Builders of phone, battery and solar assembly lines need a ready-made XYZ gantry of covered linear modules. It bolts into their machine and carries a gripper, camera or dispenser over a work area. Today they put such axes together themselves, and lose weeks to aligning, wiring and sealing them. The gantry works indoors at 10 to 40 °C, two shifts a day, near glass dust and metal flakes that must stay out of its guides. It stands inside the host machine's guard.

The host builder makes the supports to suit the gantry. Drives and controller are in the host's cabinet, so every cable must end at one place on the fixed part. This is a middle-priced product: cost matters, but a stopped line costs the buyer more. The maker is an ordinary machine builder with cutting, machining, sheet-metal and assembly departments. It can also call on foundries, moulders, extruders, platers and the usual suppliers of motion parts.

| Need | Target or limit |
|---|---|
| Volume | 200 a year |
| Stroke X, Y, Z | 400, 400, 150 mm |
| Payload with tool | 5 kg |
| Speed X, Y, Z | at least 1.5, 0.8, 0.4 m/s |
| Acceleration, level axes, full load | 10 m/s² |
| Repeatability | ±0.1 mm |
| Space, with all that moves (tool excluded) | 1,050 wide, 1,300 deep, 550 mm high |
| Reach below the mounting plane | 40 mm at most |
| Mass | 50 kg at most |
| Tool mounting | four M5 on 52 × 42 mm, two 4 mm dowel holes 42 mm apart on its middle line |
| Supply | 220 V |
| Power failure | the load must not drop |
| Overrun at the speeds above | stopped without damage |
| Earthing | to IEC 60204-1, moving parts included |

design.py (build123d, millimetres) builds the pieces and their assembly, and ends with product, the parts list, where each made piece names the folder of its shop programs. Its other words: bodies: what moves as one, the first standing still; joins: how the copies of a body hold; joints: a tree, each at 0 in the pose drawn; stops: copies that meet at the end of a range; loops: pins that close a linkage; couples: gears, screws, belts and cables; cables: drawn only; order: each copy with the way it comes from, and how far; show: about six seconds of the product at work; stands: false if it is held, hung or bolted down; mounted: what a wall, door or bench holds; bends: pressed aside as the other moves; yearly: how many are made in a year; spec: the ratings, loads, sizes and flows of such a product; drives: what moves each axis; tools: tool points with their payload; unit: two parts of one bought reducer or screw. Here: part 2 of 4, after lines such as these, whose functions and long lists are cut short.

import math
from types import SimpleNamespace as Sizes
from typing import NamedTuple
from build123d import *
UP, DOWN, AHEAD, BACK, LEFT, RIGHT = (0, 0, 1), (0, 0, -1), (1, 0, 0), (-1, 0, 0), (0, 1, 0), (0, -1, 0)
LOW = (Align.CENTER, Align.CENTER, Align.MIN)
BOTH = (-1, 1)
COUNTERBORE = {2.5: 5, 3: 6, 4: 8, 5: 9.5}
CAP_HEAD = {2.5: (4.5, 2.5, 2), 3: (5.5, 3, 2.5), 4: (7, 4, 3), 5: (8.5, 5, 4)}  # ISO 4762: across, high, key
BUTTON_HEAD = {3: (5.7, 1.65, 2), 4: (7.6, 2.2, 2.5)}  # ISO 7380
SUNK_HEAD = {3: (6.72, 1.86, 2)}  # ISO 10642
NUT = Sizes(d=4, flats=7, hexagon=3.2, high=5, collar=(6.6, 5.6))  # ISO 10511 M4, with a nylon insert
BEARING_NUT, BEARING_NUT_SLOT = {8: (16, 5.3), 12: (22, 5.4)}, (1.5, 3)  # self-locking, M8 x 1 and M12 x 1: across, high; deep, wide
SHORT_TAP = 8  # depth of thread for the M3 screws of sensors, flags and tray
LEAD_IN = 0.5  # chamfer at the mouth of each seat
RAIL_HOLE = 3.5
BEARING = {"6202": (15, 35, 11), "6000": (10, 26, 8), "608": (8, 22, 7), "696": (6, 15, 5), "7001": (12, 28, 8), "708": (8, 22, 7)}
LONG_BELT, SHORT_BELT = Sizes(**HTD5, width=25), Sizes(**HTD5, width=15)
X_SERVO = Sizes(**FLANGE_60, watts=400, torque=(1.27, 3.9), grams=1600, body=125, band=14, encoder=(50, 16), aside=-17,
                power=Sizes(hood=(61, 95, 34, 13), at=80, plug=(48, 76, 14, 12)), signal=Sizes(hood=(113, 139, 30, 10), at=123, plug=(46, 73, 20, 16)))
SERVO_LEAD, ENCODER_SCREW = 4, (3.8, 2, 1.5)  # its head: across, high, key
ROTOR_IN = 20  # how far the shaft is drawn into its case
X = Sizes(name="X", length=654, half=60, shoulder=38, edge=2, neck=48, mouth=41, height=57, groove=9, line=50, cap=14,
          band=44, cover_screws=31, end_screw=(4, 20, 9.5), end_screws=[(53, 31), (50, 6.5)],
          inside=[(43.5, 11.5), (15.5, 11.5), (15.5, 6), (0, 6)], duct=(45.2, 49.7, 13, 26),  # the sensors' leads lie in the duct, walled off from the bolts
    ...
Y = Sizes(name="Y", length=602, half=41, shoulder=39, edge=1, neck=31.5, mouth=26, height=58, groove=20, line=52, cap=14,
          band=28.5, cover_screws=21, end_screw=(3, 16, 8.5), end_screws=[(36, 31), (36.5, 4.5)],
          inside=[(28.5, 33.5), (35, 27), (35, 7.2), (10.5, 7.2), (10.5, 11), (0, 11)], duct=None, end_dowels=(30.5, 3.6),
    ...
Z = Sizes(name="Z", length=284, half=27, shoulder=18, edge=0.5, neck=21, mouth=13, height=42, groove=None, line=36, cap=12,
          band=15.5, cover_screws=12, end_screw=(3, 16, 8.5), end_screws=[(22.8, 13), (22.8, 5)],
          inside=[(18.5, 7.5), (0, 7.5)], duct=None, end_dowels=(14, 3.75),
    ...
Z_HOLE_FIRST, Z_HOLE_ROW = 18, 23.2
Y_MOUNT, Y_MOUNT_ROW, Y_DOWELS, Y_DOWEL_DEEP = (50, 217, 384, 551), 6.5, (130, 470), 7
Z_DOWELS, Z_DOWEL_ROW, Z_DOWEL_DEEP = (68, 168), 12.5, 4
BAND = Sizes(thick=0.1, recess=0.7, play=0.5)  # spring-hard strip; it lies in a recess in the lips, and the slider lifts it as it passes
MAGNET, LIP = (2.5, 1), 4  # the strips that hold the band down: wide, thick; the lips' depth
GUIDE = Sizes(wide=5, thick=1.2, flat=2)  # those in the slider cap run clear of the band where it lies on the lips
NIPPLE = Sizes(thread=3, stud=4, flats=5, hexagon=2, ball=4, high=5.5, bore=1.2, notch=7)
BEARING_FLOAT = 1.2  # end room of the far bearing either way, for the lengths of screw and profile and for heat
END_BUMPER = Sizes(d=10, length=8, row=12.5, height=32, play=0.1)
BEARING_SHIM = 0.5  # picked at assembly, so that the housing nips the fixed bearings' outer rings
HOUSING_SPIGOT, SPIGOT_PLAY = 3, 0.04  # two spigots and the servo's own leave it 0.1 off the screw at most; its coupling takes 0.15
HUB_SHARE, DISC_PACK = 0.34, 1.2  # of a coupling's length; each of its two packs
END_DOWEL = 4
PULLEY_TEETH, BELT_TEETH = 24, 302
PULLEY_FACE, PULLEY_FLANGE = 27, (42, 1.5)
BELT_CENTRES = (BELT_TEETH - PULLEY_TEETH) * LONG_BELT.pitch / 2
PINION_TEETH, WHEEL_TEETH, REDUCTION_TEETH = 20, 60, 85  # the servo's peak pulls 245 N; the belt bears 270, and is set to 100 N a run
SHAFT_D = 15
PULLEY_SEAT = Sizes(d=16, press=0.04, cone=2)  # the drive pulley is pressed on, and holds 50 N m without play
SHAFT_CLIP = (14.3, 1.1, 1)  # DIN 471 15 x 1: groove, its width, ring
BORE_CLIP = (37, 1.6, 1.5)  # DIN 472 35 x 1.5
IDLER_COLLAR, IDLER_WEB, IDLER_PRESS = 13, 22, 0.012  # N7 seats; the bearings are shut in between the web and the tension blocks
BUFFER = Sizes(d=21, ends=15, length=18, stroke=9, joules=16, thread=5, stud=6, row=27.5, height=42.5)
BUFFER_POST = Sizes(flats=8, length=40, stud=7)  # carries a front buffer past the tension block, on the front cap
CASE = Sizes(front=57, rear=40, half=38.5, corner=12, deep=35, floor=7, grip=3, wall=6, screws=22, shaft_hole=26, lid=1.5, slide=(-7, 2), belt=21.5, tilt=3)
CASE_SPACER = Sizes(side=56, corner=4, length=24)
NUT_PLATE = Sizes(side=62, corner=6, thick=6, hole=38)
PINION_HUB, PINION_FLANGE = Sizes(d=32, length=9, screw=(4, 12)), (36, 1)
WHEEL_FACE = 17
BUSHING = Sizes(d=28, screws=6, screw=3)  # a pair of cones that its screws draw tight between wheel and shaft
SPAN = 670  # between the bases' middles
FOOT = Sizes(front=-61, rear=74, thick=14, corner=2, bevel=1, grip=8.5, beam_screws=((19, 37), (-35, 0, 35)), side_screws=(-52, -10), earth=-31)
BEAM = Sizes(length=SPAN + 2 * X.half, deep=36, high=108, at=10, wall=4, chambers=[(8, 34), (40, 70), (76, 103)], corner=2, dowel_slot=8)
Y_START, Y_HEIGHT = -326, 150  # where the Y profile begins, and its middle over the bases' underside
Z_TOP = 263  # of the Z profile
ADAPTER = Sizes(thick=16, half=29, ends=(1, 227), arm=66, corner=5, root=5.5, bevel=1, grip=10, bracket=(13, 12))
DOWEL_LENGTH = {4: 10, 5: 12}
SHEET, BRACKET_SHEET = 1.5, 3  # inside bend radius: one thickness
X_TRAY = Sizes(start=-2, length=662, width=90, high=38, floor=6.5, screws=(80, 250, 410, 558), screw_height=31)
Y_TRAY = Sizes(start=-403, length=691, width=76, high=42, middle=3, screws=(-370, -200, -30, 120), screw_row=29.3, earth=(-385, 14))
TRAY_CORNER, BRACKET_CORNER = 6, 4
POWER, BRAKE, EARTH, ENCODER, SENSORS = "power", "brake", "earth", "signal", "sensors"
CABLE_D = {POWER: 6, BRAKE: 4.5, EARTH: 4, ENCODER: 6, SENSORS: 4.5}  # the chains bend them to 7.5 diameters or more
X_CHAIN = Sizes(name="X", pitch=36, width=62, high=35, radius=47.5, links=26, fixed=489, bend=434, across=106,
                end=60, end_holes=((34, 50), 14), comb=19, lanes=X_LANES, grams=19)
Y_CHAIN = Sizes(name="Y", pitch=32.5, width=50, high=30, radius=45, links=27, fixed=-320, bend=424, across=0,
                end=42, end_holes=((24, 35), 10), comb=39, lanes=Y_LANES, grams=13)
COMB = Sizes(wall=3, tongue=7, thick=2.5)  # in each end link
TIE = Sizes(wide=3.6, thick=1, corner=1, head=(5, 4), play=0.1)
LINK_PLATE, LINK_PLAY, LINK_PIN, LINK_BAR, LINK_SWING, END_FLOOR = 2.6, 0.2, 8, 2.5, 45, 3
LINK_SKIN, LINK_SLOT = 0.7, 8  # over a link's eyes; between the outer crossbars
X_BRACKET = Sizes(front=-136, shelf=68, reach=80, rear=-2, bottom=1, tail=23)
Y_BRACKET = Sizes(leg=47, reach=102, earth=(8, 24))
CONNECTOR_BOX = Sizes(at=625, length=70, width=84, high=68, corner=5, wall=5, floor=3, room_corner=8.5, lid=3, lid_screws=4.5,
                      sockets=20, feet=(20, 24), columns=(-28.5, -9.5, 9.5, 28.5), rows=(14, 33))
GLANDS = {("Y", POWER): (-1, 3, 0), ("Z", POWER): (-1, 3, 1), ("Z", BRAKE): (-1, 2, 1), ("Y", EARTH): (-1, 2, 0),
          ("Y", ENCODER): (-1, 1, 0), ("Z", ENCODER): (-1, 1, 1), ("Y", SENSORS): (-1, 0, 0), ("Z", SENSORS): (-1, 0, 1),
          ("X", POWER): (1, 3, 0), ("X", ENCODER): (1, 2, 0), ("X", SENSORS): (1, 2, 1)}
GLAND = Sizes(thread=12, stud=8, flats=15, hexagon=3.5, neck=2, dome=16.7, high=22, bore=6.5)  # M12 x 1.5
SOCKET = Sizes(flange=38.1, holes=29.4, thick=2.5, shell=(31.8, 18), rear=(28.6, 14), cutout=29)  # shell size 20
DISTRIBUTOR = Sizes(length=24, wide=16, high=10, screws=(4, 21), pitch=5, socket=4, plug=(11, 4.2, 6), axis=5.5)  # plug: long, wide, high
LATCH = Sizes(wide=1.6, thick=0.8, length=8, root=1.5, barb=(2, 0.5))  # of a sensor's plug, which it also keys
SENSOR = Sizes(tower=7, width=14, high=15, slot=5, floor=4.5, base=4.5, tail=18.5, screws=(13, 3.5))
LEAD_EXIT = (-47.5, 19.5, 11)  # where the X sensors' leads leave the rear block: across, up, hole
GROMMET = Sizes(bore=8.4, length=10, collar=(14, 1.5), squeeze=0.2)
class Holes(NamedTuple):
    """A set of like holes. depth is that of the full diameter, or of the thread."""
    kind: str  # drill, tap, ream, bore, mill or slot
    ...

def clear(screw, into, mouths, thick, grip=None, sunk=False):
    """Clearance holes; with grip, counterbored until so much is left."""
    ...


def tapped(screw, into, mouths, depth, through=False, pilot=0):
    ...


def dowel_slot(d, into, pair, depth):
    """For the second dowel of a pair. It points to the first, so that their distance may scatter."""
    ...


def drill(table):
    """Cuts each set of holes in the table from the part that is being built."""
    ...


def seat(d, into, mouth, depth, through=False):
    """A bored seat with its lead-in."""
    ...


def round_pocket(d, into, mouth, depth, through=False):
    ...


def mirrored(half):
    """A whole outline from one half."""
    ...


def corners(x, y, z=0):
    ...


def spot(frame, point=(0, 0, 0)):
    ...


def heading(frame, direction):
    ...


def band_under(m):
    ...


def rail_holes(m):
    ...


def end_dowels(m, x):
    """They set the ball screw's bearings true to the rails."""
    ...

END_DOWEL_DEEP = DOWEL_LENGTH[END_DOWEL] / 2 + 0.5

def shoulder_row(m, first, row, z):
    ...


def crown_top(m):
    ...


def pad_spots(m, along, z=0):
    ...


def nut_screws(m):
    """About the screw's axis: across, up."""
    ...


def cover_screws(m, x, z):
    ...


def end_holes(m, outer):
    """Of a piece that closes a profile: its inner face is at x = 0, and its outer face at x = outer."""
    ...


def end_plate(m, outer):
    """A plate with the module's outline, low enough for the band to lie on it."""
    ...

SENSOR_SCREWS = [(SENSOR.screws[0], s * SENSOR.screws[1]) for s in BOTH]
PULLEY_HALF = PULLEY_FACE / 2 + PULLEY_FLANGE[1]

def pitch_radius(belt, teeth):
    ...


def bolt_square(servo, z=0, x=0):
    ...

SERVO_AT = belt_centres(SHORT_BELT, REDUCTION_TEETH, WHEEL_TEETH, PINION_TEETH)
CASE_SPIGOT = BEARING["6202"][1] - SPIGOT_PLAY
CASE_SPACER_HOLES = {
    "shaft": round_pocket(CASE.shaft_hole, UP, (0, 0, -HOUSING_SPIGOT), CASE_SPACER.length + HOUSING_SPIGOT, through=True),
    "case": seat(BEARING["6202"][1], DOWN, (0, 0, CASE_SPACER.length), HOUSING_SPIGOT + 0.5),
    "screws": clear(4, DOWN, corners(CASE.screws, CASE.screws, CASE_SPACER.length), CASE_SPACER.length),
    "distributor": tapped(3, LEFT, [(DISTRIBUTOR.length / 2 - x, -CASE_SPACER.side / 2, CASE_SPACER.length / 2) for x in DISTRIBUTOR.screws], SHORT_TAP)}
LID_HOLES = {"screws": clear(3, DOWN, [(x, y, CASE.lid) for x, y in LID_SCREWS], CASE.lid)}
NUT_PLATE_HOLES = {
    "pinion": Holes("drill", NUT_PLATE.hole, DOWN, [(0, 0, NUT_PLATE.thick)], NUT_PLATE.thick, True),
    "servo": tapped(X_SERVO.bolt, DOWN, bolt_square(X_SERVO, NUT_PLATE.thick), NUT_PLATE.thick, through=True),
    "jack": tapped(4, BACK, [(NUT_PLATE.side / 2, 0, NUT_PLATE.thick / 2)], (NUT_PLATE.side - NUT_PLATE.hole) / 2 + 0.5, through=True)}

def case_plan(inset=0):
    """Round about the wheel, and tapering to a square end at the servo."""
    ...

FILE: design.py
def make_case_spacer(holes=CASE_SPACER_HOLES):
    with BuildPart() as spacer:
        with BuildSketch():
            RectangleRounded(CASE_SPACER.side, CASE_SPACER.side, CASE_SPACER.corner)
        extrude(amount=CASE_SPACER.length)
        with Locations((0, 0, -HOUSING_SPIGOT)):
            Cylinder(CASE_SPIGOT / 2, HOUSING_SPIGOT, align=LOW)
        chamfer(spacer.faces().sort_by(Axis.Z)[0].edges(), LEAD_IN)
        drill(holes)
    return spacer.part


def make_transfer_lid():
    with BuildPart() as lid:
        extrude(case_plan(), amount=CASE.lid, dir=UP)
        drill(LID_HOLES)
    return lid.part


def make_nut_plate(holes=NUT_PLATE_HOLES):
    with BuildPart() as plate:
        with BuildSketch():
            RectangleRounded(NUT_PLATE.side, NUT_PLATE.side, NUT_PLATE.corner)
        extrude(amount=NUT_PLATE.thick)
        drill(holes)
    return plate.part


# ================================================================ the screw modules

def drive_stack(m):
    """Where the drive's pieces lie along the screw, from the servo's flange."""
    housing = m.plate[2]
    block = housing + m.housing[2]
    bearings = block + m.spigot + BEARING_SHIM
    return Sizes(housing=housing, block=block, bearings=bearings, shoulder=bearings + 2 * BEARING[m.fixed][2], profile=block + m.block,
                 lock_nut=bearings - BEARING_NUT[BEARING[m.fixed][0]][1], coupling=housing + 0.5)


def bearing_block_holes(m):
    size, length, grip = m.housing_bolt
    stack = drive_stack(m)
    return {**end_holes(m, -m.block),
            "dowel": Holes("ream", END_DOWEL, AHEAD, end_dowels(m, -m.block)[:1], m.block, True),
            "slot": dowel_slot(END_DOWEL, BACK, end_dowels(m, 0), END_DOWEL_DEEP),
            "bearings": seat(BEARING[m.fixed][1], AHEAD, (-m.block, 0, m.axis), stack.shoulder - stack.block),
            "screw": round_pocket(m.housing_bores[1], AHEAD, (stack.shoulder - stack.profile, 0, m.axis), stack.profile - stack.shoulder, through=True),
            "bumper": round_pocket(m.bumper[0], BACK, (0, 0, m.axis), m.recess),
            "housing": tapped(size, AHEAD, [(-m.block, y, m.axis + z) for z, y, _ in corners(*m.housing_bolts)], length - grip + 1.5)}


def bearing_block(m, holes):
    with BuildPart() as block:
        add(end_plate(m, -m.block))
        if m.collar:
            with BuildSketch(Plane.YZ.offset(-m.block)):
                with Locations((0, m.axis)):
                    RectangleRounded(m.housing[1], m.housing[0], m.corner)
            extrude(amount=m.collar)
        drill(holes)
    return block.part


END_BUMPER_POCKETS = Holes("mill", END_BUMPER.d + END_BUMPER.play, AHEAD, [(0, s * END_BUMPER.row, END_BUMPER.height) for s in BOTH],
                           END_BUMPER.length - Z.bumper[2], sink=END_BUMPER.d + END_BUMPER.play + 2 * LEAD_IN)


def end_cap_holes(m):
    (_, outer, width), mouth = BEARING[m.floating], m.recess if m is Y else 0
    return {**end_holes(m, m.cap),
            "dowel": Holes("ream", END_DOWEL, AHEAD, end_dowels(m, 0)[:1], END_DOWEL_DEEP),
            "slot": dowel_slot(END_DOWEL, AHEAD, end_dowels(m, 0), END_DOWEL_DEEP),
            "bumper": round_pocket(m.bumper[0], AHEAD, (0, 0, m.axis), m.recess) if m is Y else END_BUMPER_POCKETS,
            "bearing": seat(outer, AHEAD, (mouth, 0, m.axis), m.recess + width + 2 * BEARING_FLOAT - mouth)}


def end_cap(m, holes):
    with BuildPart() as cap:
        add(end_plate(m, m.cap))
        drill(holes)
    return cap.part


def housing_holes(m):
    """The housing's face toward the servo is at z = 0. The hole for the coupling's key opens on a side that nothing covers."""
    (size, _, grip), (wide, narrow), length = m.housing_bolt, m.housing_bores, m.housing[2]
    (key, aside), hub = m.key_hole, drive_stack(m).coupling - m.plate[2] + (1 - HUB_SHARE / 2) * m.coupling.length
    wall = m.housing[1] / 2 - math.sqrt(wide ** 2 / 4 - (aside + key / 2) ** 2)
    turn = Rot(0, 0, m.key_turn)
    return {"coupling": round_pocket(wide, UP, (0, 0, -HOUSING_SPIGOT), length),
            "lock nut": round_pocket(narrow, DOWN, (0, 0, length + m.spigot), m.spigot + HOUSING_SPIGOT, through=True),
            "block": clear(size, UP, corners(*m.housing_bolts, -HOUSING_SPIGOT), length + HOUSING_SPIGOT, grip),
            "servo": tapped(m.servo.bolt, UP, bolt_square(m.servo), 12.5),
            "key": Holes("drill", key, tuple(heading(turn, RIGHT)), [tuple(spot(turn, (aside, m.housing[1] / 2, round(hub))))], math.ceil(wall), True)}


def coupling_housing(m, holes):
    with BuildPart() as housing:
        with BuildSketch():
            RectangleRounded(*m.housing[:2], m.corner)
        extrude(amount=m.housing[2])
        with Locations((0, 0, -HOUSING_SPIGOT)):  # centres the motor plate
            Cylinder((m.servo.spigot[0] - SPIGOT_PLAY) / 2, HOUSING_SPIGOT, align=LOW)
        with Locations((0, 0, m.housing[2])):  # centres the housing, and clamps the bearings' outer rings
            Cylinder((BEARING[m.fixed][1] - SPIGOT_PLAY) / 2, m.spigot, align=LOW)
        ends = housing.faces().sort_by(Axis.Z)
        chamfer(ends[0].edges() + ends[-1].edges(), LEAD_IN)
        drill(holes)
    return housing.part


def motor_plate_holes(m):
    return {"spigot": seat(m.servo.spigot[0], UP, (0, 0, 0), m.plate[2], through=True),
            "servo": clear(m.servo.bolt, UP, bolt_square(m.servo), m.plate[2])}


def motor_plate(m, holes):
    with BuildPart() as plate:
        with BuildSketch():
            RectangleRounded(*m.plate[:2], m.corner)
        extrude(amount=m.plate[2])
        chamfer(plate.faces().sort_by(Axis.Z)[0].edges(), 1)
        drill(holes)
    return plate.part


Y_BLOCK_HOLES, Z_BLOCK_HOLES = bearing_block_holes(Y), bearing_block_holes(Z)
Y_CAP_HOLES, Z_CAP_HOLES = end_cap_holes(Y), end_cap_holes(Z)
Y_HOUSING_HOLES, Z_HOUSING_HOLES = housing_holes(Y), housing_holes(Z)
Y_PLATE_HOLES, Z_PLATE_HOLES = motor_plate_holes(Y), motor_plate_holes(Z)


def make_y_bearing_block(holes=Y_BLOCK_HOLES):
    return bearing_block(Y, holes)


def make_z_bearing_block(holes=Z_BLOCK_HOLES):
    return bearing_block(Z, holes)


def make_y_end_cap(holes=Y_CAP_HOLES):
    return end_cap(Y, holes)


def make_z_end_cap(holes=Z_CAP_HOLES):
    return end_cap(Z, holes)


def make_y_coupling_housing(holes=Y_HOUSING_HOLES):
    return coupling_housing(Y, holes)


def make_z_coupling_housing(holes=Z_HOUSING_HOLES):
    return coupling_housing(Z, holes)


def make_y_motor_plate(holes=Y_PLATE_HOLES):
    return motor_plate(Y, holes)


def make_z_motor_plate(holes=Z_PLATE_HOLES):
    return motor_plate(Z, holes)


# ================================================================ the bridge

FOOT_HOLES = {
    "carriage": clear(5, DOWN, pad_spots(X, X.pads, FOOT.thick), FOOT.thick, FOOT.grip),
    "dowel": Holes("ream", X.dowel, UP, pad_spots(X, (0,))[:1], DOWEL_LENGTH[X.dowel] / 2 + 1),  # one only: the bridge is squared about it
    "beam": clear(5, UP, [(x, y, 0) for x in FOOT.beam_screws[0] for y in FOOT.beam_screws[1]], FOOT.thick, FOOT.grip),
    "bracket": tapped(4, RIGHT, [(x, X.half, FOOT.thick / 2) for x in (*FOOT.side_screws, FOOT.earth)], 9)}


def make_foot_plate(holes=FOOT_HOLES):
    with BuildPart() as foot:
        with BuildSketch():
            with Locations(((FOOT.front + FOOT.rear) / 2, 0)):
                RectangleRounded(FOOT.rear - FOOT.front, 2 * X.half, FOOT.corner)
        extrude(amount=FOOT.thick)
        chamfer(foot.faces().sort_by(Axis.Z)[-1].edges(), FOOT.bevel)
        drill(holes)
    return foot.part


BEAM_UNDER = X.top + FOOT.thick
BEAM_FRONT = X.cap + X.at + BEAM.at
Y_ON_BEAM = Y_HEIGHT - BEAM_UNDER
Y_END_SCREWS = [(Y_CHAIN.fixed - x, Y_CHAIN.across + Y_CHAIN.end_holes[1]) for x in Y_CHAIN.end_holes[0]]
BEAM_ROOF = BEAM.high - BEAM.chambers[-1][1]
BEAM_HOLES = {
    "module": clear(5, RIGHT, [(Y_START + x, BEAM.deep, Y_ON_BEAM + s * Y_MOUNT_ROW) for x in Y_MOUNT for s in BOTH], BEAM.deep, BEAM.wall),
    "dowel": Holes("ream", 5, LEFT, [(Y_START + Y_DOWELS[0], 0, Y_ON_BEAM)], BEAM.wall, True),
    "feet": tapped(5, UP, [(s * SPAN / 2 + y, x - BEAM.at, 0) for s in BOTH for x in FOOT.beam_screws[0] for y in FOOT.beam_screws[1]], BEAM.chambers[0][0], through=True),
    "tray": tapped(3, DOWN, [(x, Y_TRAY.middle + Y_TRAY.screw_row, BEAM.high) for x in Y_TRAY.screws], SHORT_TAP),
    "chain": tapped(4, DOWN, [(x, Y_TRAY.middle + y, BEAM.high) for x, y in (*Y_END_SCREWS, Y_TRAY.earth)], BEAM_ROOF, through=True)}


def make_cross_beam(holes=BEAM_HOLES):
    # The front face is at y = 0
    with BuildPart() as beam:
        with BuildSketch(Plane.YZ):
            Rectangle(BEAM.deep, BEAM.high, align=(Align.MIN, Align.MIN))
            for low, high in BEAM.chambers:
                with Locations((BEAM.deep / 2, (low + high) / 2)):
                    RectangleRounded(BEAM.deep - 2 * BEAM.wall, high - low, BEAM.corner, mode=Mode.SUBTRACT)
        extrude(amount=BEAM.length / 2, both=True)
        with BuildSketch(Plane.XZ):  # the module's second dowel only levels it
            with Locations((Y_START + Y_DOWELS[1], Y_ON_BEAM)):
                SlotOverall(BEAM.dowel_slot, BEAM_HOLES["dowel"].d)
        extrude(amount=-BEAM.wall, mode=Mode.SUBTRACT)
        drill(holes)
    return beam.part


ADAPTER_MIDDLE = Z_TOP - Y_HEIGHT
SLIDER_DOWELS, SLIDER_DOWEL_DEEP = [(ADAPTER_MIDDLE + y, x, -ADAPTER.thick) for x, y, _ in pad_spots(Y, (0,))], DOWEL_LENGTH[Y.dowel] / 2 + 1
MODULE_DOWELS, MODULE_DOWEL_DEEP = [(x, Z_DOWEL_ROW, 0) for x in Z_DOWELS], DOWEL_LENGTH[4] - Z_DOWEL_DEEP + 1
ADAPTER_HOLES = {
    "slider": clear(5, DOWN, [(ADAPTER_MIDDLE + y, x, 0) for x, y, _ in pad_spots(Y, Y.pads)], ADAPTER.thick, ADAPTER.grip),
    "slider dowel": Holes("ream", Y.dowel, UP, SLIDER_DOWELS[:1], SLIDER_DOWEL_DEEP),
    "slider slot": dowel_slot(Y.dowel, UP, SLIDER_DOWELS, SLIDER_DOWEL_DEEP),
    "module": clear(4, UP, shoulder_row(Z, Z_HOLE_FIRST, Z_HOLE_ROW, -ADAPTER.thick), ADAPTER.thick, ADAPTER.grip),
    "module dowel": Holes("ream", 4, DOWN, MODULE_DOWELS[:1], MODULE_DOWEL_DEEP),
    "module slot": dowel_slot(4, DOWN, MODULE_DOWELS, MODULE_DOWEL_DEEP),
    "bracket": tapped(4, UP, [(ADAPTER.bracket[0], s * ADAPTER.bracket[1], -ADAPTER.thick) for s in BOTH], 10)}


def make_adapter(holes=ADAPTER_HOLES):
    """A cross: the Z module lies on z = 0, and its arms lie on the Y slider."""
    a = ADAPTER
    with BuildPart() as adapter:
        with BuildSketch() as plan:
            with Locations((ADAPTER_MIDDLE, 0)):
                Rectangle(2 * Y.half, 2 * a.arm)
            chamfer(plan.vertices(), a.corner)
            with Locations((sum(a.ends) / 2, 0)):
                RectangleRounded(a.ends[1] - a.ends[0], 2 * a.half, 2)
            fillet([v for v in plan.vertices() if abs(abs(v.X - ADAPTER_MIDDLE) - Y.half) + abs(abs(v.Y) - a.half) < 0.01], a.root)
        extrude(amount=-a.thick)
        chamfer(adapter.faces().sort_by(Axis.Z)[-1].edges(), a.bevel)
        drill(holes)
    return adapter.part


# ================================================================ sheet metal for the chains

def bent(path, thick, plane, length):
    """A strip along a path of right-angled bends, given by its outside, with an inside radius of one thickness."""
    with BuildPart() as strip:
        with BuildSketch(plane):
            with BuildLine():
                FilletPolyline(*path, radius=2 * thick)
                offset(amount=thick, side=Side.LEFT)
            make_face()
        extrude(amount=length)
    return strip.part


def angle_bracket(path, plane, length):
    with BuildPart() as angle:
        add(bent(path, BRACKET_SHEET, plane, length))
        fillet([edge for edge in angle.edges() if math.isclose(edge.length, BRACKET_SHEET, abs_tol=0.001)], BRACKET_CORNER)
    return angle.part


def chain_end_screws(chain):
    """The diagonal pair of an end link's four holes, from its pin."""
    return [(x, s * chain.end_holes[1]) for x, s in zip(chain.end_holes[0], BOTH)]


X_TRAY_MIDDLE = X.half + X_TRAY.width / 2
X_TRAY_WALL = X_TRAY.screw_height - X_TRAY.floor
BOX_FEET = [(s * CONNECTOR_BOX.feet[0], s * CONNECTOR_BOX.feet[1]) for s in BOTH]
BOX_EARTH = (CONNECTOR_BOX.feet[0], CONNECTOR_BOX.columns[2])
X_TRAY_HOLES = {
    "base": clear(4, RIGHT, [(x, SHEET - X_TRAY.width / 2, X_TRAY_WALL) for x in X_TRAY.screws], SHEET),
    "driver": Holes("drill", 8, RIGHT, [(x, X_TRAY.width / 2, X_TRAY_WALL) for x in X_TRAY.screws], SHEET, True),
    "chain": clear(4, DOWN, [(X_CHAIN.fixed + x, X_CHAIN.across - X_TRAY_MIDDLE + y, SHEET) for x, y in chain_end_screws(X_CHAIN)], SHEET),
    "box": clear(4, DOWN, [(CONNECTOR_BOX.at + x, y, SHEET) for x, y in (*BOX_FEET, BOX_EARTH)], SHEET)}
Y_TRAY_HOLES = {
    "beam": clear(3, DOWN, [(x, Y_TRAY.screw_row, SHEET) for x in Y_TRAY.screws], SHEET),
    "chain": clear(4, DOWN, [(x, y, SHEET) for x, y in Y_END_SCREWS], SHEET),
    "earth": clear(4, DOWN, [(*Y_TRAY.earth, SHEET)], SHEET)}


def tray_path(t):
    return [(-t.width / 2, t.high), (-t.width / 2, 0), (t.width / 2, 0), (t.width / 2, t.high)]


def tray(t, holes):
    with BuildPart() as channel:
        add(bent(tray_path(t), SHEET, Plane.YZ.offset(t.start), t.length))
        tips = channel.edges().filter_by(Axis.Y).group_by(Axis.Z)[-1]
        chamfer(tips, TRAY_CORNER)
        drill(holes)
    return channel.part


def make_x_tray():
    return tray(X_TRAY, X_TRAY_HOLES)


def make_y_tray():
    return tray(Y_TRAY, Y_TRAY_HOLES)


def chain_pins(chain, bend):
    """The pins from the fixed end on, (along, up), when the chain bends about a middle so far along its tray."""
    r = chain.radius

    def track(s):
        turn = min(max(s - bend, 0) / r, math.pi)
        return min(s, bend) + r * math.sin(turn) - max(s - bend - math.pi * r, 0), r - r * math.cos(turn)

    pins, s = [(0, 0)], 0
    for _ in range(chain.links):
        low, high = s, s + 2 * chain.pitch
        for _ in range(36):
            s = (low + high) / 2
            low, high = (s, high) if math.dist(track(s), pins[-1]) < chain.pitch else (low, s)
        pins.append(track(s))
    return pins


def moving_pin(chain):
    return chain_pins(chain, chain.bend)[-1][0]


X_SHELF = X_TRAY.floor + SHEET + 2 * X_CHAIN.radius - X.top  # over the foot's underside
X_END_PIN = X_CHAIN.fixed - moving_pin(X_CHAIN) - X.at
X_BRACKET_PATH = [(X_BRACKET.reach, X_SHELF), (0, X_SHELF), (0, X_BRACKET.bottom)]
X_BRACKET_HOLES = {
    "foot": clear(4, RIGHT, [(x, BRACKET_SHEET, FOOT.thick / 2) for x in FOOT.side_screws], BRACKET_SHEET),
    "earth": clear(4, RIGHT, [(FOOT.earth, BRACKET_SHEET, FOOT.thick / 2)], BRACKET_SHEET),
    "chain": clear(4, DOWN, [(X_END_PIN + x, X_CHAIN.across - X.half + y, X_SHELF) for x, y in chain_end_screws(X_CHAIN)], BRACKET_SHEET)}


def make_x_chain_bracket():
    """Its leg lies against the left foot, on y = 0."""
    b = X_BRACKET
    with BuildPart() as bracket:
        add(angle_bracket(X_BRACKET_PATH, Plane.YZ.offset(b.front), b.shelf))
        with BuildSketch(Plane.XZ):
            with Locations(((b.front + b.rear) / 2, (b.bottom + b.tail) / 2)):
                RectangleRounded(b.rear - b.front, b.tail - b.bottom, BRACKET_CORNER)
        extrude(amount=-BRACKET_SHEET)
        drill(X_BRACKET_HOLES)
    return bracket.part


Y_SHELF = BEAM_UNDER + BEAM.high + SHEET + 2 * Y_CHAIN.radius  # over the bases' underside
Y_END_PIN = Y_CHAIN.fixed + moving_pin(Y_CHAIN) - Y_START - Y.at
Y_BRACKET_PATH = [(Y_BRACKET.reach, 0), (0, 0), (0, -Y_BRACKET.leg)]
Y_BRACKET_HOLES = {
    "adapter": clear(4, RIGHT, [(s * ADAPTER.bracket[1], BRACKET_SHEET, Z_TOP - ADAPTER.bracket[0] - Y_SHELF) for s in BOTH], BRACKET_SHEET),
    "earth": clear(4, DOWN, [(*Y_BRACKET.earth, 0)], BRACKET_SHEET),
    "chain": clear(4, DOWN, [(Y_END_PIN - x, Y.top + Y_TRAY.middle + Y_CHAIN.across - y, 0) for x, y in chain_end_screws(Y_CHAIN)], BRACKET_SHEET)}


def make_y_chain_bracket():
    """Its leg lies against the adapter's back, on y = 0, and the chain on z = 0."""
    with BuildPart() as bracket:
        add(angle_bracket(Y_BRACKET_PATH, Plane.YZ.offset(-ADAPTER.half), 2 * ADAPTER.half))
        drill(Y_BRACKET_HOLES)
    return bracket.part


# ================================================================ the connector box
# Every cable is stripped and ended inside it, and is gripped by its gland.

def gland_mouth(key):
    b, (wall, column, row) = CONNECTOR_BOX, GLANDS[key]
    return wall * b.length / 2, b.columns[column], b.rows[row]


def box_lid_screws(z):
    b = CONNECTOR_BOX
    return corners(b.length / 2 - b.lid_screws, b.width / 2 - b.lid_screws, z)


CONNECTOR_BOX_HOLES = {
    "tray": clear(4, DOWN, [(x, y, CONNECTOR_BOX.floor) for x, y in BOX_FEET], CONNECTOR_BOX.floor),
    "earth": clear(4, DOWN, [(*BOX_EARTH, CONNECTOR_BOX.floor)], CONNECTOR_BOX.floor),
    "lid": tapped(3, DOWN, box_lid_screws(CONNECTOR_BOX.high), SHORT_TAP + 1),
    **{f"{name} glands": tapped(GLAND.thread, (-wall, 0, 0), [gland_mouth(key) for key in GLANDS if GLANDS[key][0] == wall], GLAND.stud + 0.5, through=True)
       for name, wall in (("front", -1), ("rear", 1))}}
SOCKET_SPOTS = [(0, s * CONNECTOR_BOX.sockets, CONNECTOR_BOX.lid) for s in BOTH]
BOX_LID_HOLES = {
    "box": clear(3, DOWN, box_lid_screws(CONNECTOR_BOX.lid), CONNECTOR_BOX.lid),
    "sockets": Holes("drill", SOCKET.cutout, DOWN, SOCKET_SPOTS, CONNECTOR_BOX.lid, True),
    "screws": tapped(3, DOWN, [(x + a, y + b, z) for x, y, z in SOCKET_SPOTS for a, b, _ in corners(SOCKET.holes / 2, SOCKET.holes / 2)], CONNECTOR_BOX.lid, through=True)}


def make_connector_box(holes=CONNECTOR_BOX_HOLES):
    b = CONNECTOR_BOX
    with BuildPart() as box:
        with BuildSketch():
            RectangleRounded(b.length, b.width, b.corner)
        extrude(amount=b.high)
        with BuildSketch(Plane.XY.offset(b.floor)):
            RectangleRounded(b.length - 2 * b.wall, b.width - 2 * b.wall, b.room_corner)
        extrude(amount=b.high, mode=Mode.SUBTRACT)
        drill(holes)
    return box.part


def make_connector_lid():
    b = CONNECTOR_BOX
    with BuildPart() as lid:
        with BuildSketch():
            RectangleRounded(b.length, b.width, b.corner)
        extrude(amount=b.lid)
        drill(BOX_LID_HOLES)
    return lid.part


# ================================================================ bought pieces

def make_screw(head, d, length):
    """ISO 4762, 7380 or 10642, by its table of heads. The shank points to -z."""
    across, high, key = head[d]
    r, tip = across / 2, 0.12 * d
    if head is CAP_HEAD:
        rim = [(d / 2, 0), (r, 0), (r, 0.9 * high), (r - 0.1 * high, high), (0, high)]
    elif head is BUTTON_HEAD:
        rim = [(d / 2, 0), (r, 0), (r, 0.15 * high), (0.9 * r, 0.4 * high), (0.45 * r, high), (0, high)]
    else:
        rim = [(d / 2, -high), (r, 0), (0, 0)]
    with BuildPart() as screw:
        with BuildSketch(Plane.XZ):
            Polygon((0, -length), (d / 2 - tip, -length), (d / 2, tip - length), *rim, align=None)
        revolve(axis=Axis.Z)
        with BuildSketch(Plane.XY.offset(rim[-1][1])):
            RegularPolygon(key / 2, 6, major_radius=False)
        extrude(amount=-0.55 * high, mode=Mode.SUBTRACT)
    return screw.part


def make_nut():
    with BuildPart() as nut:
        with BuildSketch():
            RegularPolygon(NUT.flats / 2, 6, major_radius=False)
        extrude(amount=NUT.hexagon)
        with Locations((0, 0, NUT.hexagon)):
            Cone(NUT.collar[0] / 2, NUT.collar[1] / 2, NUT.high - NUT.hexagon, align=LOW)
        Hole(NUT.d / 2)
    return nut.part


def make_bearing_nut(m):
    bore = BEARING[m.fixed][0]
    (across, high), (deep, wide) = BEARING_NUT[bore], BEARING_NUT_SLOT
    with BuildPart() as nut:
        with BuildSketch():
            Circle(across / 2)
            Circle(bore / 2, mode=Mode.SUBTRACT)
            with PolarLocations(across / 2, 4):
                Rectangle(2 * deep, wide, mode=Mode.SUBTRACT)
        extrude(amount=high)
    return nut.part


def bearing_shim(m):
    """Outside, bore and thickness."""
    return BEARING[m.fixed][1] - 0.1, m.housing_bores[1], BEARING_SHIM


def make_dowel(d):
    with BuildPart() as pin:
        Cylinder(d / 2, DOWEL_LENGTH[d], align=LOW)
        chamfer(pin.edges().filter_by(GeomType.CIRCLE), LEAD_IN)
    return pin.part


def make_ring(outer, bore, length):
    with BuildPart() as ring:
        Cylinder(outer / 2, length, align=LOW)
        Hole(bore / 2)
    return ring.part


def race(number):
    bore, outer, _ = BEARING[number]
    return bore + 0.32 * (outer - bore)


def make_inner_ring(number):
    return make_ring(race(number), BEARING[number][0], BEARING[number][2])


def make_outer_ring(number):
    with BuildPart() as ring:
        add(make_ring(BEARING[number][1], race(number) + 0.1, BEARING[number][2]))
        with Locations((0, 0, 0), (0, 0, BEARING[number][2])):  # the seals lie below the faces
            Cylinder(0.42 * BEARING[number][1], 0.6, mode=Mode.SUBTRACT)
    return ring.part


def make_shaft_circlip():
    inner, lug, wide, gap = SHAFT_CLIP[0] / 2, 3.6, 2.2, 3.3
    with BuildPart() as ring:
        with BuildSketch():
            with Locations((0, 0.2 * wide)):
                Circle(inner + 0.8 * wide)
            Rectangle(3 * gap, inner + lug, align=(Align.CENTER, Align.MAX))
            Circle(inner + lug, mode=Mode.INTERSECT)
            Circle(inner, mode=Mode.SUBTRACT)
            Rectangle(gap, 2 * inner, align=(Align.CENTER, Align.MAX), mode=Mode.SUBTRACT)
            with Locations(*[(s * gap, -inner - 1.2) for s in BOTH]):
                Circle(0.85, mode=Mode.SUBTRACT)
        extrude(amount=SHAFT_CLIP[2])
    return ring.part


def make_bore_circlip():
    outer, lug, wide, gap = BORE_CLIP[0] / 2, 5.4, 3.4, 6.8
    with BuildPart() as ring:
        with BuildSketch():
            Circle(outer + wide)
            with Locations((0, -0.2 * wide)):
                Circle(outer - 0.8 * wide, mode=Mode.SUBTRACT)
            with Locations((0, -outer)):
                Rectangle(2.5 * gap, 2 * (lug + 0.5))
            Circle(outer, mode=Mode.INTERSECT)
            Rectangle(gap, 2 * outer, align=(Align.CENTER, Align.MAX), mode=Mode.SUBTRACT)
            with Locations(*[(s * (gap - 1), lug - outer - 1.5) for s in BOTH]):
                Circle(1.1, mode=Mode.SUBTRACT)
        extrude(amount=BORE_CLIP[2])
    return ring.part


def band_crest(m):
    return crown_top(m) + GUIDE.thick


def band_ramps(m):
    """Up and down again, each from x to x and from z to z."""
    low, high, half = band_under(m), band_crest(m), GUIDE.flat / 2
    return [(m.at + m.guides[0] + half, m.at + m.guides[1] - half, low, high), (m.at + m.guides[2] + half, m.at + m.guides[3] - half, high, low)]


def band_length(m):
    """Laid flat: from cap to cap, and what the wave takes up."""
    slopes = [(x1 - x0, abs(z1 - z0)) for x0, x1, z0, z1 in band_ramps(m)]
    return m.length + 2 * m.cap + sum((run ** 2 + rise ** 2) / rise * math.atan(rise / run) - run for run, rise in slopes)


def make_band(m):
    """It rises over the carriage in two arcs, and comes down in two."""
    low = band_under(m)
    with BuildPart() as band:
        with BuildSketch(Plane.XZ):
            with BuildLine():
                for up in (0, BAND.thick):
                    here = (-m.cap, low + up)
                    for x0, x1, z0, z1 in band_ramps(m):
                        middle = ((x0 + x1) / 2, (z0 + z1) / 2 + up)
                        Line(here, (x0, z0 + up))
                        TangentArc((x0, z0 + up), middle, tangent=(1, 0))
                        TangentArc(here := (x1, z1 + up), middle, tangent=(-1, 0))
                    Line(here, (m.length + m.cap, low + up))
                for x in (-m.cap, m.length + m.cap):
                    Line((x, low), (x, low + BAND.thick))
            make_face()
        extrude(amount=m.band, both=True)
        drill({"screws": clear(3, DOWN, [hole for x in (-m.cap / 2, m.length + m.cap / 2) for hole in cover_screws(m, x, low + 1)], 2)})
    return band.part


def make_magnet_strip(m):
    with BuildPart() as strip:
        Box(m.length, *MAGNET, align=(Align.MIN, Align.CENTER, Align.MAX))
    return strip.part

def make_band_guide(m):
    with BuildPart() as guide:
        Box(GUIDE.wide, 2 * m.band - 1, GUIDE.thick, align=LOW)
        fillet(guide.edges().filter_by(Axis.Y).group_by(Axis.Z)[-1], GUIDE.thick - 0.2)
    return guide.part


def make_nipple():
    n = NIPPLE
    with BuildPart() as nipple:
        with BuildSketch():
            RegularPolygon(n.flats / 2, 6, major_radius=False)
        extrude(amount=n.hexagon)
        with Locations((0, 0, -n.stud)):
            Cylinder(n.thread / 2, n.stud, align=LOW)
        Cylinder(n.ball / 2, n.high, align=LOW)
        chamfer(nipple.edges().sort_by(Axis.Z)[-1], 1)
        Hole(n.bore / 2)
    return nipple.part


def rail_bar(r, length, play=0):
    w, n, h = r.width / 2 + play, r.waist / 2 + play, r.high
    with BuildPart() as bar:
        with BuildSketch(Plane.YZ):
            Polygon(*mirrored([(w, -play), (w, 0.45 * h), (n, 0.58 * h), (n, 0.68 * h), (w, 0.8 * h), (w, 0.95 * h + play), (w - 0.05 * h, h + play)]), align=None)
        extrude(amount=length)
    return bar.part


def rail_screws(m):
    return Holes("drill", RAIL_HOLE, DOWN, [(x, 0, m.rail.high) for x in rail_holes(m)], m.rail.high, True, 3, (COUNTERBORE[3], m.rail.sink))


def make_rail(m):
    with BuildPart() as rail:
        add(rail_bar(m.rail, m.rail_length))
        chamfer([edge for end in rail.faces().filter_by(Axis.X) for edge in end.edges()], 0.2)  # leads the blocks on
        drill({"screws": rail_screws(m)})
    return rail.part


def block_taps(r):
    return corners(r.holes[0] / 2, r.holes[1] / 2, r.top)


def make_guide_block(r):
    length, width = r.block
    with BuildPart() as block:
        with Locations((0, 0, r.gap)):
            Box(r.steel, width, r.top - r.gap, align=LOW)
            Box(length, width - 1, r.top - r.gap - 0.5, align=LOW)  # end caps, with wipers and lubricant reservoirs
        with Locations((-length / 2, 0, 0)):
            add(rail_bar(r, length, 0.15), mode=Mode.SUBTRACT)
        drill({"taps": Holes("mill", 3, DOWN, block_taps(r), r.deep)})
    return block.part


def screw_end(m):
    """The shoulder at the floating bearing, from the servo's flange."""
    return drive_stack(m).profile + m.length + m.recess + BEARING_FLOAT


def make_ball_screw(m):
    stack, (journal, _, _), (tail, _, tail_length) = drive_stack(m), BEARING[m.fixed], BEARING[m.floating]
    lands = [(m.drive_end, m.servo.shaft[1] + 2), (journal, stack.lock_nut - 1), (m.screw, stack.shoulder), (tail, screw_end(m)), (0, screw_end(m) + tail_length)]
    with BuildPart() as screw:
        for (d, start), (_, end) in zip(lands, lands[1:]):
            with Locations((0, 0, start)):
                Cylinder(d / 2, end - start, align=LOW)
        ends = screw.faces().sort_by(Axis.Z)
        chamfer(ends[0].edges() + ends[-1].edges(), LEAD_IN)
    return screw.part


def nut_flange_holes(m):
    return clear(m.nut_screw[0], UP, [(z, y, -m.nut_flange[2]) for y, z in nut_screws(m)], m.nut_flange[2])


def make_ball_nut(m):
    across, flats, thick = m.nut_flange
    with BuildPart() as nut:
        with BuildSketch():
            Circle(across / 2)
            Rectangle(flats + 0.2, across, mode=Mode.INTERSECT)
        extrude(amount=-thick)
        Cylinder(m.nut[0] / 2, m.nut[1], align=LOW)
        chamfer(nut.faces().sort_by(Axis.Z)[-1].edges(), 0.8)
        Cylinder(m.screw / 2, 4 * m.nut[1], mode=Mode.SUBTRACT)
        drill({"screws": nut_flange_holes(m),
               "grease": Holes("mill", 2, AHEAD, [(-m.nut[0] / 2, m.nipple[1], m.nipple[0] - m.body[0])], m.nut[0] / 2)})
    return nut.part


def slit_screws(c, bores, places):
    """One across the slit of each hub."""
    return clear(c.screw[0], RIGHT, [((c.d + bore) / 4, 0.15 * c.d, z) for bore, z in zip(bores, places)], 0.15 * c.d)


def clamp_screws(c, bores):
    hub = HUB_SHARE * c.length
    return slit_screws(c, bores, (hub / 2, c.length - hub / 2))


def slit_holes(c, screws):
    return {"screws": screws, "heads": Holes("mill", COUNTERBORE[screws.screw], LEFT, screws.mouths, c.d),
            "threads": tapped(screws.screw, RIGHT, [(x, 0, z) for x, _, z in screws.mouths], c.d, through=True)}


def make_coupling(c, bores):
    """Two slit hubs, each drawn shut by a screw, and a spacer between two disc packs, which take offset as well as angle."""
    hub = HUB_SHARE * c.length
    with BuildPart() as coupling:
        with Locations((0, 0, c.length / 2)):
            Cylinder(c.d / 2 - 1.5, c.length - 2 * hub)
            Cylinder(c.d / 2, c.length - 2 * (hub + DISC_PACK))
            Cylinder(max(bores) / 2 + 0.5, c.length - 2 * hub, mode=Mode.SUBTRACT)
        for start, bore in zip((0, c.length - hub), bores):
            with BuildSketch(Plane.XY.offset(start)):
                Circle(c.d / 2)
                Circle(bore / 2, mode=Mode.SUBTRACT)
                Rectangle(c.d / 2, 1, align=(Align.MIN, Align.CENTER), mode=Mode.SUBTRACT)
            extrude(amount=hub)
        drill(slit_holes(c, clamp_screws(c, bores)))
    return coupling.part


def servo_holes(s):
    return clear(s.bolt, UP, bolt_square(s, -s.flange), s.flange)


def make_servo(s):
    """The flange is at z = 0 and the body behind it; both leads stand out along y, and end in keyed plugs."""
    side, way = s.frame / 2, CAP_HEAD[s.bolt][0] + 1.5
    with BuildPart() as servo:
        with BuildSketch():
            RectangleRounded(s.frame, s.frame, s.corner)
        extrude(amount=-s.flange)
        for start, end, size in ((s.flange, s.body - s.band, s.frame - 1.5), (s.body - s.band, s.body, s.frame)):
            with BuildSketch(Plane.XY.offset(-start)):
                Rectangle(size, size)
                for x, y, _ in bolt_square(s):  # ways for the flange's screws
                    with Locations((x + math.copysign(way / 2, x), y + math.copysign(way / 2, y))):
                        RectangleRounded(2 * way, 2 * way, way / 2, mode=Mode.SUBTRACT)
            extrude(amount=start - end)
        with BuildSketch(Plane.XY.offset(-s.body)) as cap:
            Rectangle(s.encoder[0], s.encoder[0])
            chamfer(cap.vertices(), s.encoder[0] / 4)
        extrude(amount=-s.encoder[1])
        chamfer(servo.faces().sort_by(Axis.Z)[0].edges(), 1.5)
        with BuildSketch(Plane.XY.offset(-s.body - s.encoder[1])):  # the heads of the encoder cover's screws
            with PolarLocations(0.42 * s.encoder[0], 4, start_angle=45):
                Circle(ENCODER_SCREW[0] / 2)
                RegularPolygon(ENCODER_SCREW[2] / 2, 6, major_radius=False, mode=Mode.SUBTRACT)
        extrude(amount=-ENCODER_SCREW[1])
        Cylinder(s.spigot[0] / 2, s.spigot[1], align=LOW)
        for lead in (s.power, s.signal):
            start, end, wide, high = lead.hood
            with BuildSketch(Plane.YZ) as hood:
                with Locations((side - 8, -(start + end) / 2)):
                    Rectangle(high + 8, end - start, align=(Align.MIN, Align.CENTER))
                chamfer(hood.vertices().group_by(Axis.X)[-1], high / 3)
            extrude(amount=wide / 2, both=True)
            if lead.at < start:  # the lead runs along the body before it turns out
                with Locations((s.aside - 2, side - 2, 3 - lead.at)):
                    Box(SERVO_LEAD + 5, 8, start - lead.at + 4, align=(Align.CENTER, Align.MIN, Align.MAX))
            near, far, wide, thick = lead.plug
            with Locations(Plane((s.aside, 0, -lead.at), x_dir=UP, z_dir=LEFT).location):
                with Locations((0, 0, side - 3)):
                    Cylinder(SERVO_LEAD / 2, near - side + 3, align=LOW)
                with Locations((0, 0, near)):
                    Box(wide, thick, (far - near) / 2, align=LOW)
                    Box(wide - 3, thick - 2, far - near, align=LOW)
                with Locations((0, -thick / 2, near + 4)):  # the latch, which keys it
                    Box(4, 4, far - near - 8, align=LOW)
        with Locations((0, 0, -ROTOR_IN - 0.1)):
            Cylinder(s.shaft[0] / 2 + 0.05, 2 * ROTOR_IN, align=LOW, mode=Mode.SUBTRACT)
        drill({"flange": servo_holes(s)})
    return servo.part


def make_rotor(s):
    d, length = s.shaft
    with BuildPart() as rotor:
        with Locations((0, 0, -ROTOR_IN)):
            Cylinder(d / 2, ROTOR_IN + length, align=LOW)
        chamfer(rotor.edges().sort_by(Axis.Z)[-1], LEAD_IN)
    return rotor.part


def belt_track(belt, n1, n2, centres):
    """The point s along the belt, clockwise from the top of the first pulley, and h outside its pitch line."""
    r1, r2 = pitch_radius(belt, n1), pitch_radius(belt, n2)
    a = math.asin((r1 - r2) / centres)
    run, wrap = centres * math.cos(a), r2 * (math.pi - 2 * a)

    def point(s, h):
        if s < run:
            return (r1 + h) * math.sin(a) + s * math.cos(a), (r1 + h) * math.cos(a) - s * math.sin(a)
        if s < run + wrap:
            turn = math.pi / 2 - a - (s - run) / r2
            return centres + (r2 + h) * math.cos(turn), (r2 + h) * math.sin(turn)
        if s < 2 * run + wrap:
            s -= run + wrap
            return centres + (r2 + h) * math.sin(a) - s * math.cos(a), -(r2 + h) * math.cos(a) - s * math.sin(a)
        turn = a - math.pi / 2 - (s - 2 * run - wrap) / r1
        return (r1 + h) * math.cos(turn), (r1 + h) * math.sin(turn)

    first = (math.ceil(run / belt.pitch) + 0.5) * belt.pitch
    grooves = [math.degrees(math.pi / 2 - a + belt.pitch / 2 / r1), math.degrees(math.pi / 2 - a - (first - run) / r2)]
    return Sizes(point=point, run=run, wrap=wrap, grooves=grooves)


LONG_TRACK = belt_track(LONG_BELT, PULLEY_TEETH, PULLEY_TEETH, BELT_CENTRES)
SHORT_TRACK = belt_track(SHORT_BELT, WHEEL_TEETH, PINION_TEETH, SERVO_AT)


def make_belt(belt, teeth, track):
    tooth = [(-u, depth) for u, depth in belt.tooth[::-1]] + belt.tooth
    inside = [track.point((k + 0.5) * belt.pitch + u, -belt.land - depth) for k in range(teeth) for u, depth in tooth]
    run, wrap = track.run, track.wrap
    back = [track.point(s, belt.back) for s in (0, run, run + wrap / 2, run + wrap, 2 * run + wrap, (2 * run + wrap + teeth * belt.pitch) / 2)]
    with BuildPart() as loop:
        with BuildLine() as edge:
            Line(*back[:2])
            ThreePointArc(*back[1:4])
            Line(*back[3:5])
            ThreePointArc(*back[4:], back[0])
        extrude(Face(edge.wire(), [Wire.make_polygon(inside)]), amount=belt.width / 2, dir=UP, both=True)
    return loop.part


def toothed(belt, teeth, first, face):
    """A pulley's toothed rim about z = 0, with a groove at the angle first."""
    tip = pitch_radius(belt, teeth) - belt.land
    groove = [(-depth - 0.15 if depth else 0.1, u + 0.25) for u, depth in belt.tooth]
    with BuildPart() as rim:
        with BuildSketch():
            Circle(tip - 0.03)
            with PolarLocations(tip, teeth, start_angle=first):
                Polygon(*[(x, -y) for x, y in groove], *groove[::-1], align=None, mode=Mode.SUBTRACT)
        extrude(amount=face / 2, both=True)
    return rim.part


def flanges(face, flange):
    with Locations(*[(0, 0, s * (face + flange[1]) / 2) for s in BOTH]):
        Cylinder(flange[0] / 2, flange[1])


def make_drive_pulley():
    with BuildPart() as pulley:
        add(toothed(LONG_BELT, PULLEY_TEETH, LONG_TRACK.grooves[1], PULLEY_FACE))
        flanges(PULLEY_FACE, PULLEY_FLANGE)
        Hole(PULLEY_SEAT.d / 2)
    return pulley.part


def make_idler():
    _, outer, width = BEARING["6000"]
    with BuildPart() as pulley:
        add(toothed(LONG_BELT, PULLEY_TEETH, LONG_TRACK.grooves[0], PULLEY_FACE))
        flanges(PULLEY_FACE, PULLEY_FLANGE)
        Cylinder(IDLER_WEB / 2, 2 * PULLEY_HALF, mode=Mode.SUBTRACT)
        with Locations(*[(0, 0, s * (PULLEY_HALF - width / 2)) for s in BOTH]):
            Cylinder((outer - IDLER_PRESS) / 2, width, mode=Mode.SUBTRACT)
    return pulley.part


def make_reduction_wheel():
    with BuildPart() as pulley:
        add(toothed(SHORT_BELT, WHEEL_TEETH, SHORT_TRACK.grooves[0], WHEEL_FACE))
        Hole(BUSHING.d / 2)
    return pulley.part


def make_bushing():
    across, high, key = CAP_HEAD[BUSHING.screw]
    with BuildPart() as bushing:
        Cylinder(BUSHING.d / 2, WHEEL_FACE)
        Hole(SHAFT_D / 2)
        with BuildSketch(Plane.XY.offset(-WHEEL_FACE / 2)):
            with PolarLocations((BUSHING.d + SHAFT_D) / 4, BUSHING.screws):
                Circle(across / 2)
                RegularPolygon(key / 2, 6, major_radius=False, mode=Mode.SUBTRACT)
        extrude(amount=-high)
    return bushing.part


PINION_FACE = SHORT_BELT.width + 1
PINION_HUB_AT = PINION_FACE / 2 + PINION_FLANGE[1] + PINION_HUB.length / 2
PINION_SCREW = slit_screws(PINION_HUB, X_SERVO.shaft[:1], [PINION_HUB_AT])


def make_pinion():
    with BuildPart() as pulley:
        add(toothed(SHORT_BELT, PINION_TEETH, SHORT_TRACK.grooves[1], PINION_FACE))
        flanges(PINION_FACE, PINION_FLANGE)
        with Locations((0, 0, PINION_HUB_AT)):  # a slit hub, which its screw draws shut
            Cylinder(PINION_HUB.d / 2, PINION_HUB.length)
            Box(PINION_HUB.d, 1, PINION_HUB.length, align=(Align.MIN, Align.CENTER, Align.CENTER), mode=Mode.SUBTRACT)
        Hole(X_SERVO.shaft[0] / 2)
        drill(slit_holes(PINION_HUB, PINION_SCREW))
    return pulley.part


def make_buffer():
    b = BUFFER
    with BuildPart() as buffer:
        with BuildSketch(Plane.XZ):
            with BuildLine():
                Polyline((b.ends / 2, 0), (b.thread / 2, 0), (b.thread / 2, -b.stud), (0, -b.stud), (0, b.length), (b.ends / 2, b.length))
                ThreePointArc((b.ends / 2, b.length), (b.d / 2, b.length / 2), (b.ends / 2, 0))
            make_face()
        revolve(axis=Axis.Z)
    return buffer.part


def make_buffer_post():
    p = BUFFER_POST
    with BuildPart() as post:
        with BuildSketch():
            RegularPolygon(p.flats / 2, 6, major_radius=False, rotation=30)
        extrude(amount=p.length)
        with Locations((0, 0, -p.stud)):
            Cylinder(BUFFER.thread / 2, p.stud, align=LOW)
        drill({"buffer": tapped(BUFFER.thread, DOWN, [(0, 0, p.length)], 2 * BUFFER.thread)})
    return post.part


def make_bumper_ring(m):
    return make_ring(*m.bumper[:2], m.bumper[2] + m.recess)


def make_z_end_bumper():
    with BuildPart() as bumper:
        Cylinder(END_BUMPER.d / 2, END_BUMPER.length, align=LOW)
    return bumper.part


SENSOR_HOLES = clear(3, DOWN, [(x, y, SENSOR.base) for x, y in SENSOR_SCREWS], SENSOR.base)


def make_sensor():
    s = SENSOR
    with BuildPart() as sensor:
        Box(s.tower, s.width, s.high, align=LOW)
        Box(s.tail, s.width, s.base, align=(Align.MIN, Align.CENTER, Align.MIN))
        with Locations((0, 0, s.floor)):
            Box(s.tower, s.slot, s.high, align=LOW, mode=Mode.SUBTRACT)
        drill({"screws": SENSOR_HOLES})
    return sensor.part


DISTRIBUTOR_HOLES = clear(3, DOWN, [(x, 0, DISTRIBUTOR.high) for x in DISTRIBUTOR.screws], DISTRIBUTOR.high)


def plug_place(k):
    """Of a sensor's plug: the middle of its nose, on the distributor."""
    return DISTRIBUTOR.length, DISTRIBUTOR.pitch * (k - 1), DISTRIBUTOR.axis


def make_distributor():
    """It shares one supply among three sensors, whose sockets face along x; its own cable leaves at x = 0."""
    b, (_, wide, high) = DISTRIBUTOR, DISTRIBUTOR.plug
    with BuildPart() as block:
        Box(b.length + b.socket, b.wide, b.high, align=(Align.MIN, Align.CENTER, Align.MIN))
        with Locations(*[plug_place(k) for k in range(3)]):
            Box(b.socket, wide, high, align=(Align.MIN, Align.CENTER, Align.CENTER), mode=Mode.SUBTRACT)
            Box(b.socket, LATCH.wide, high / 2 + LATCH.thick, align=(Align.MIN, Align.CENTER, Align.MIN), mode=Mode.SUBTRACT)
            Box(LATCH.barb[0] + 0.1, LATCH.wide, b.high, align=(Align.MIN, Align.CENTER, Align.MIN), mode=Mode.SUBTRACT)
        drill({"screws": DISTRIBUTOR_HOLES})
    return block.part


def make_sensor_plug():
    (length, wide, high), (barb, catch) = DISTRIBUTOR.plug, LATCH.barb
    under, top = high / 2, high / 2 + LATCH.thick
    with BuildPart() as plug:
        Box(length, wide, high, align=(Align.MIN, Align.CENTER, Align.CENTER))
        with Locations((0, 0, under)):  # room for the latch to give
            Box(LATCH.length - LATCH.root, wide, LATCH.thick, align=(Align.MIN, Align.CENTER, Align.MAX), mode=Mode.SUBTRACT)
        with BuildSketch(Plane.XZ):
            Polygon((0, under), (LATCH.length, under), (LATCH.length, top), (barb, top), (barb, top + catch), (0, top), align=None)
        extrude(amount=LATCH.wide / 2, both=True)
    return plug.part


def make_gland():
    g = GLAND
    with BuildPart() as gland:
        with BuildSketch():
            RegularPolygon(g.flats / 2, 6, major_radius=False)
        extrude(amount=g.hexagon)
        with Locations((0, 0, -g.stud)):
            Cylinder(g.thread / 2, g.stud + g.hexagon + g.neck, align=LOW)
        with Locations((0, 0, g.hexagon + g.neck)):
            Cylinder(g.dome / 2, g.high - g.hexagon - g.neck, align=LOW)
        chamfer(gland.edges().sort_by(Axis.Z)[-1], 2.3)
        Hole(g.bore / 2)
    return gland.part


def make_clip(c):
    with BuildPart() as clip:
        Box(c.length, c.wide, c.high, align=LOW)
        with Locations((0, 0, c.foot)):
            Box(c.length, c.wide - 2 * c.wall, c.high - c.foot - c.wall, align=LOW, mode=Mode.SUBTRACT)
    return clip.part


def make_grommet():
    with BuildPart() as sleeve:
        Cylinder(GROMMET.collar[0] / 2, GROMMET.collar[1], align=LOW)
        with Locations((0, 0, -GROMMET.length)):
            Cylinder((LEAD_EXIT[2] + GROMMET.squeeze) / 2, GROMMET.length, align=LOW)
        Hole(GROMMET.bore / 2)
    return sleeve.part


SOCKET_HOLES = clear(3, DOWN, corners(SOCKET.holes / 2, SOCKET.holes / 2, SOCKET.thick), SOCKET.thick)


def make_socket():
    s = SOCKET
    with BuildPart() as socket:
        with BuildSketch():
            RectangleRounded(s.flange, s.flange, 4)
        extrude(amount=s.thick)
        Cylinder(s.shell[0] / 2, s.shell[1], align=LOW)
        with Locations((0, 0, -s.rear[1])):
            Cylinder(s.rear[0] / 2, s.rear[1], align=LOW)
        with BuildSketch(Plane.XY.offset(s.shell[1])):  # the mouth, with its key
            Circle(s.shell[0] / 2 - 2.5)
            with Locations((0, s.shell[0] / 2 - 2.5)):
                Rectangle(3, 3, mode=Mode.SUBTRACT)
        extrude(amount=4 - s.shell[1], mode=Mode.SUBTRACT)
        drill({"screws": SOCKET_HOLES})
    return socket.part


EARTH_TAG = (9, 0.8, 16)  # ring terminal for M4: across, thick, long
LOCK_WASHER = (8, 4.3, 0.5)  # DIN 6798 A 4.3


def make_earth_tag():
    across, thick, length = EARTH_TAG
    with BuildPart() as tag:
        Cylinder(across / 2, thick, align=LOW)
        Box(length, 4, thick, align=(Align.MIN, Align.CENTER, Align.MIN))
        with Locations((length, 0, 0)):
            Box(length / 2, 4, 4, align=(Align.MAX, Align.CENTER, Align.MIN))
        Hole(2.15)
    return tag.part


def cheeks(chain, outer):
    """The planes of a link's outer or inner side plates."""
    middle = (chain.width - LINK_PLATE) / 2 - (0 if outer else LINK_PLATE + LINK_PLAY)
    return [Plane.XZ.offset(s * middle) for s in BOTH]


def pivots(chain, x):
    """A pin on each inner plate, for the eyes of the next link."""
    length = 2 * LINK_PLATE - LINK_SKIN
    with Locations(*[(x, s * ((chain.width - length) / 2 - LINK_SKIN - LINK_PLAY), 0) for s in BOTH]):
        Cylinder(LINK_PIN / 2, length, rotation=(90, 0, 0))


def eyes(chain):
    Cylinder(LINK_PIN / 2 + 0.1, chain.width - 2 * LINK_SKIN, rotation=(90, 0, 0), mode=Mode.SUBTRACT)


def make_link(chain):
    # Its eyes are at the origin and its pins one pitch along x
    p, r = chain.pitch, chain.high / 2
    inner, free = r - LINK_BAR - 0.2, r * math.tan(math.radians(LINK_SWING / 2)) + 0.3
    with BuildPart() as link:
        with BuildSketch(*cheeks(chain, True)):
            Circle(r)
            Rectangle(p - r * math.sin(math.radians(LINK_SWING)) - 0.3, 2 * r, align=(Align.MIN, Align.CENTER))
            with Locations((p, 0)):
                Circle(r + 0.3, mode=Mode.SUBTRACT)
        extrude(amount=LINK_PLATE / 2, both=True)
        eyes(chain)
        with BuildSketch(*cheeks(chain, False)):
            with Locations((p, 0)):
                Circle(inner)
                Rectangle(p - inner - 0.4, 2 * inner, align=(Align.MAX, Align.CENTER))
            with Locations((inner + 0.4, 0)):
                Rectangle(p - free - inner - 0.4, 2 * r, align=(Align.MIN, Align.CENTER))
        extrude(amount=LINK_PLATE / 2, both=True)
        with Locations(*[(free, 0, s * (r - LINK_BAR / 2)) for s in BOTH]):  # crossbars
            Box(p - 2 * free, chain.width - 2 * (LINK_PLATE + LINK_PLAY), LINK_BAR, align=(Align.MIN, Align.CENTER, Align.CENTER))
            Box(p - r - free, chain.width, LINK_BAR, align=(Align.MIN, Align.CENTER, Align.CENTER))
        with Locations((p / 2, 0, LINK_BAR / 2 - r)):  # the outer one is a wide lid
            Box(p - LINK_SLOT, chain.width - 2 * (LINK_PLATE + LINK_PLAY), LINK_BAR)
        pivots(chain, p)
    return link.part


def bundle(chain, power):
    """The power or the signal cables, across an end link: their middle, width and half height."""
    cables = [(-y, CABLE_D[serves] / 2 + TIE.play) for (_, serves), y in chain.lanes.items() if (serves in (POWER, BRAKE, EARTH)) == power]
    low, high = min(y - r for y, r in cables), max(y + r for y, r in cables)
    return (low + high) / 2, high - low, max(r for _, r in cables)


def make_cable_tie(chain, power):
    """Drawn shut round a bundle and the tongue under it, in the end link's frame."""
    middle, wide, half = bundle(chain, power)
    high, x = 2 * half + COMB.thick, chain.comb + COMB.wall + COMB.tongue / 2
    with BuildPart() as tie:
        with BuildSketch(Plane.YZ.offset(x)):
            with Locations((middle, -COMB.thick / 2)):
                RectangleRounded(wide + 2 * TIE.thick, high + 2 * TIE.thick, TIE.corner + TIE.thick)
                RectangleRounded(wide, high, TIE.corner, mode=Mode.SUBTRACT)
        extrude(amount=TIE.wide / 2, both=True)
        with Locations((x, middle, half)):
            Box(TIE.head[0], TIE.head[1], TIE.head[1], align=LOW)
    return tie.part


def make_chain_end(chain, moving):
    """An end link with its pivot at the origin and its floor toward -z. It reaches out along x."""
    r = chain.high / 2
    nose = r if moving else r - LINK_BAR - 0.2
    with BuildPart() as end:
        with BuildSketch(*cheeks(chain, moving)):
            Circle(nose)
            Polygon((0, -nose), (r / 2, -nose), (r, -r), (chain.end, -r), (chain.end, 8 - r), (r / 2, nose), (0, nose), align=None)
        extrude(amount=LINK_PLATE / 2, both=True)
        with Locations((r + 1, 0, -r)):
            Box(chain.end - r - 1, chain.width, END_FLOOR, align=(Align.MIN, Align.CENTER, Align.MIN))
        for middle, wide, half in (bundle(chain, True), bundle(chain, False)):  # the comb, to whose tongues the cables are tied
            with Locations((chain.comb, middle, -half)):
                Box(COMB.wall, wide - 2 * TIE.corner, r - half, align=(Align.MIN, Align.CENTER, Align.MAX))
                Box(COMB.wall + COMB.tongue, wide - 2 * TIE.corner, COMB.thick, align=(Align.MIN, Align.CENTER, Align.MAX))
        if moving:
            eyes(chain)
        else:
            pivots(chain, 0)
        drill({"screws": clear(4, DOWN, [(x, s * chain.end_holes[1], END_FLOOR - r) for x in chain.end_holes[0] for s in BOTH], END_FLOOR)})
    return end.part


# ================================================================ where each copy goes, and in what order
# Screws without a self-locking nut go in with a medium threadlocker that is safe on plastics.
# Dowels are m6 in H7 holes and journals k5 in their bearings; these light press fits are drawn at their nominal size

PLACES, BODIES, JOINS, BENDS, GROUPS = {}, {"frame": []}, [], [], []
HERE = Location()
SCREWS = {"Cap screw": ("ISO4762", CAP_HEAD), "Button screw": ("ISO7380", BUTTON_HEAD), "Sunk screw": ("ISO10642", SUNK_HEAD)}


def at(x=0, y=0, z=0, along=AHEAD, up=UP):
    return Plane((x, y, z), x_dir=along, z_dir=up).location


def join(how, copies, other):
    JOINS.extend([copy, other, how] for copy in copies)
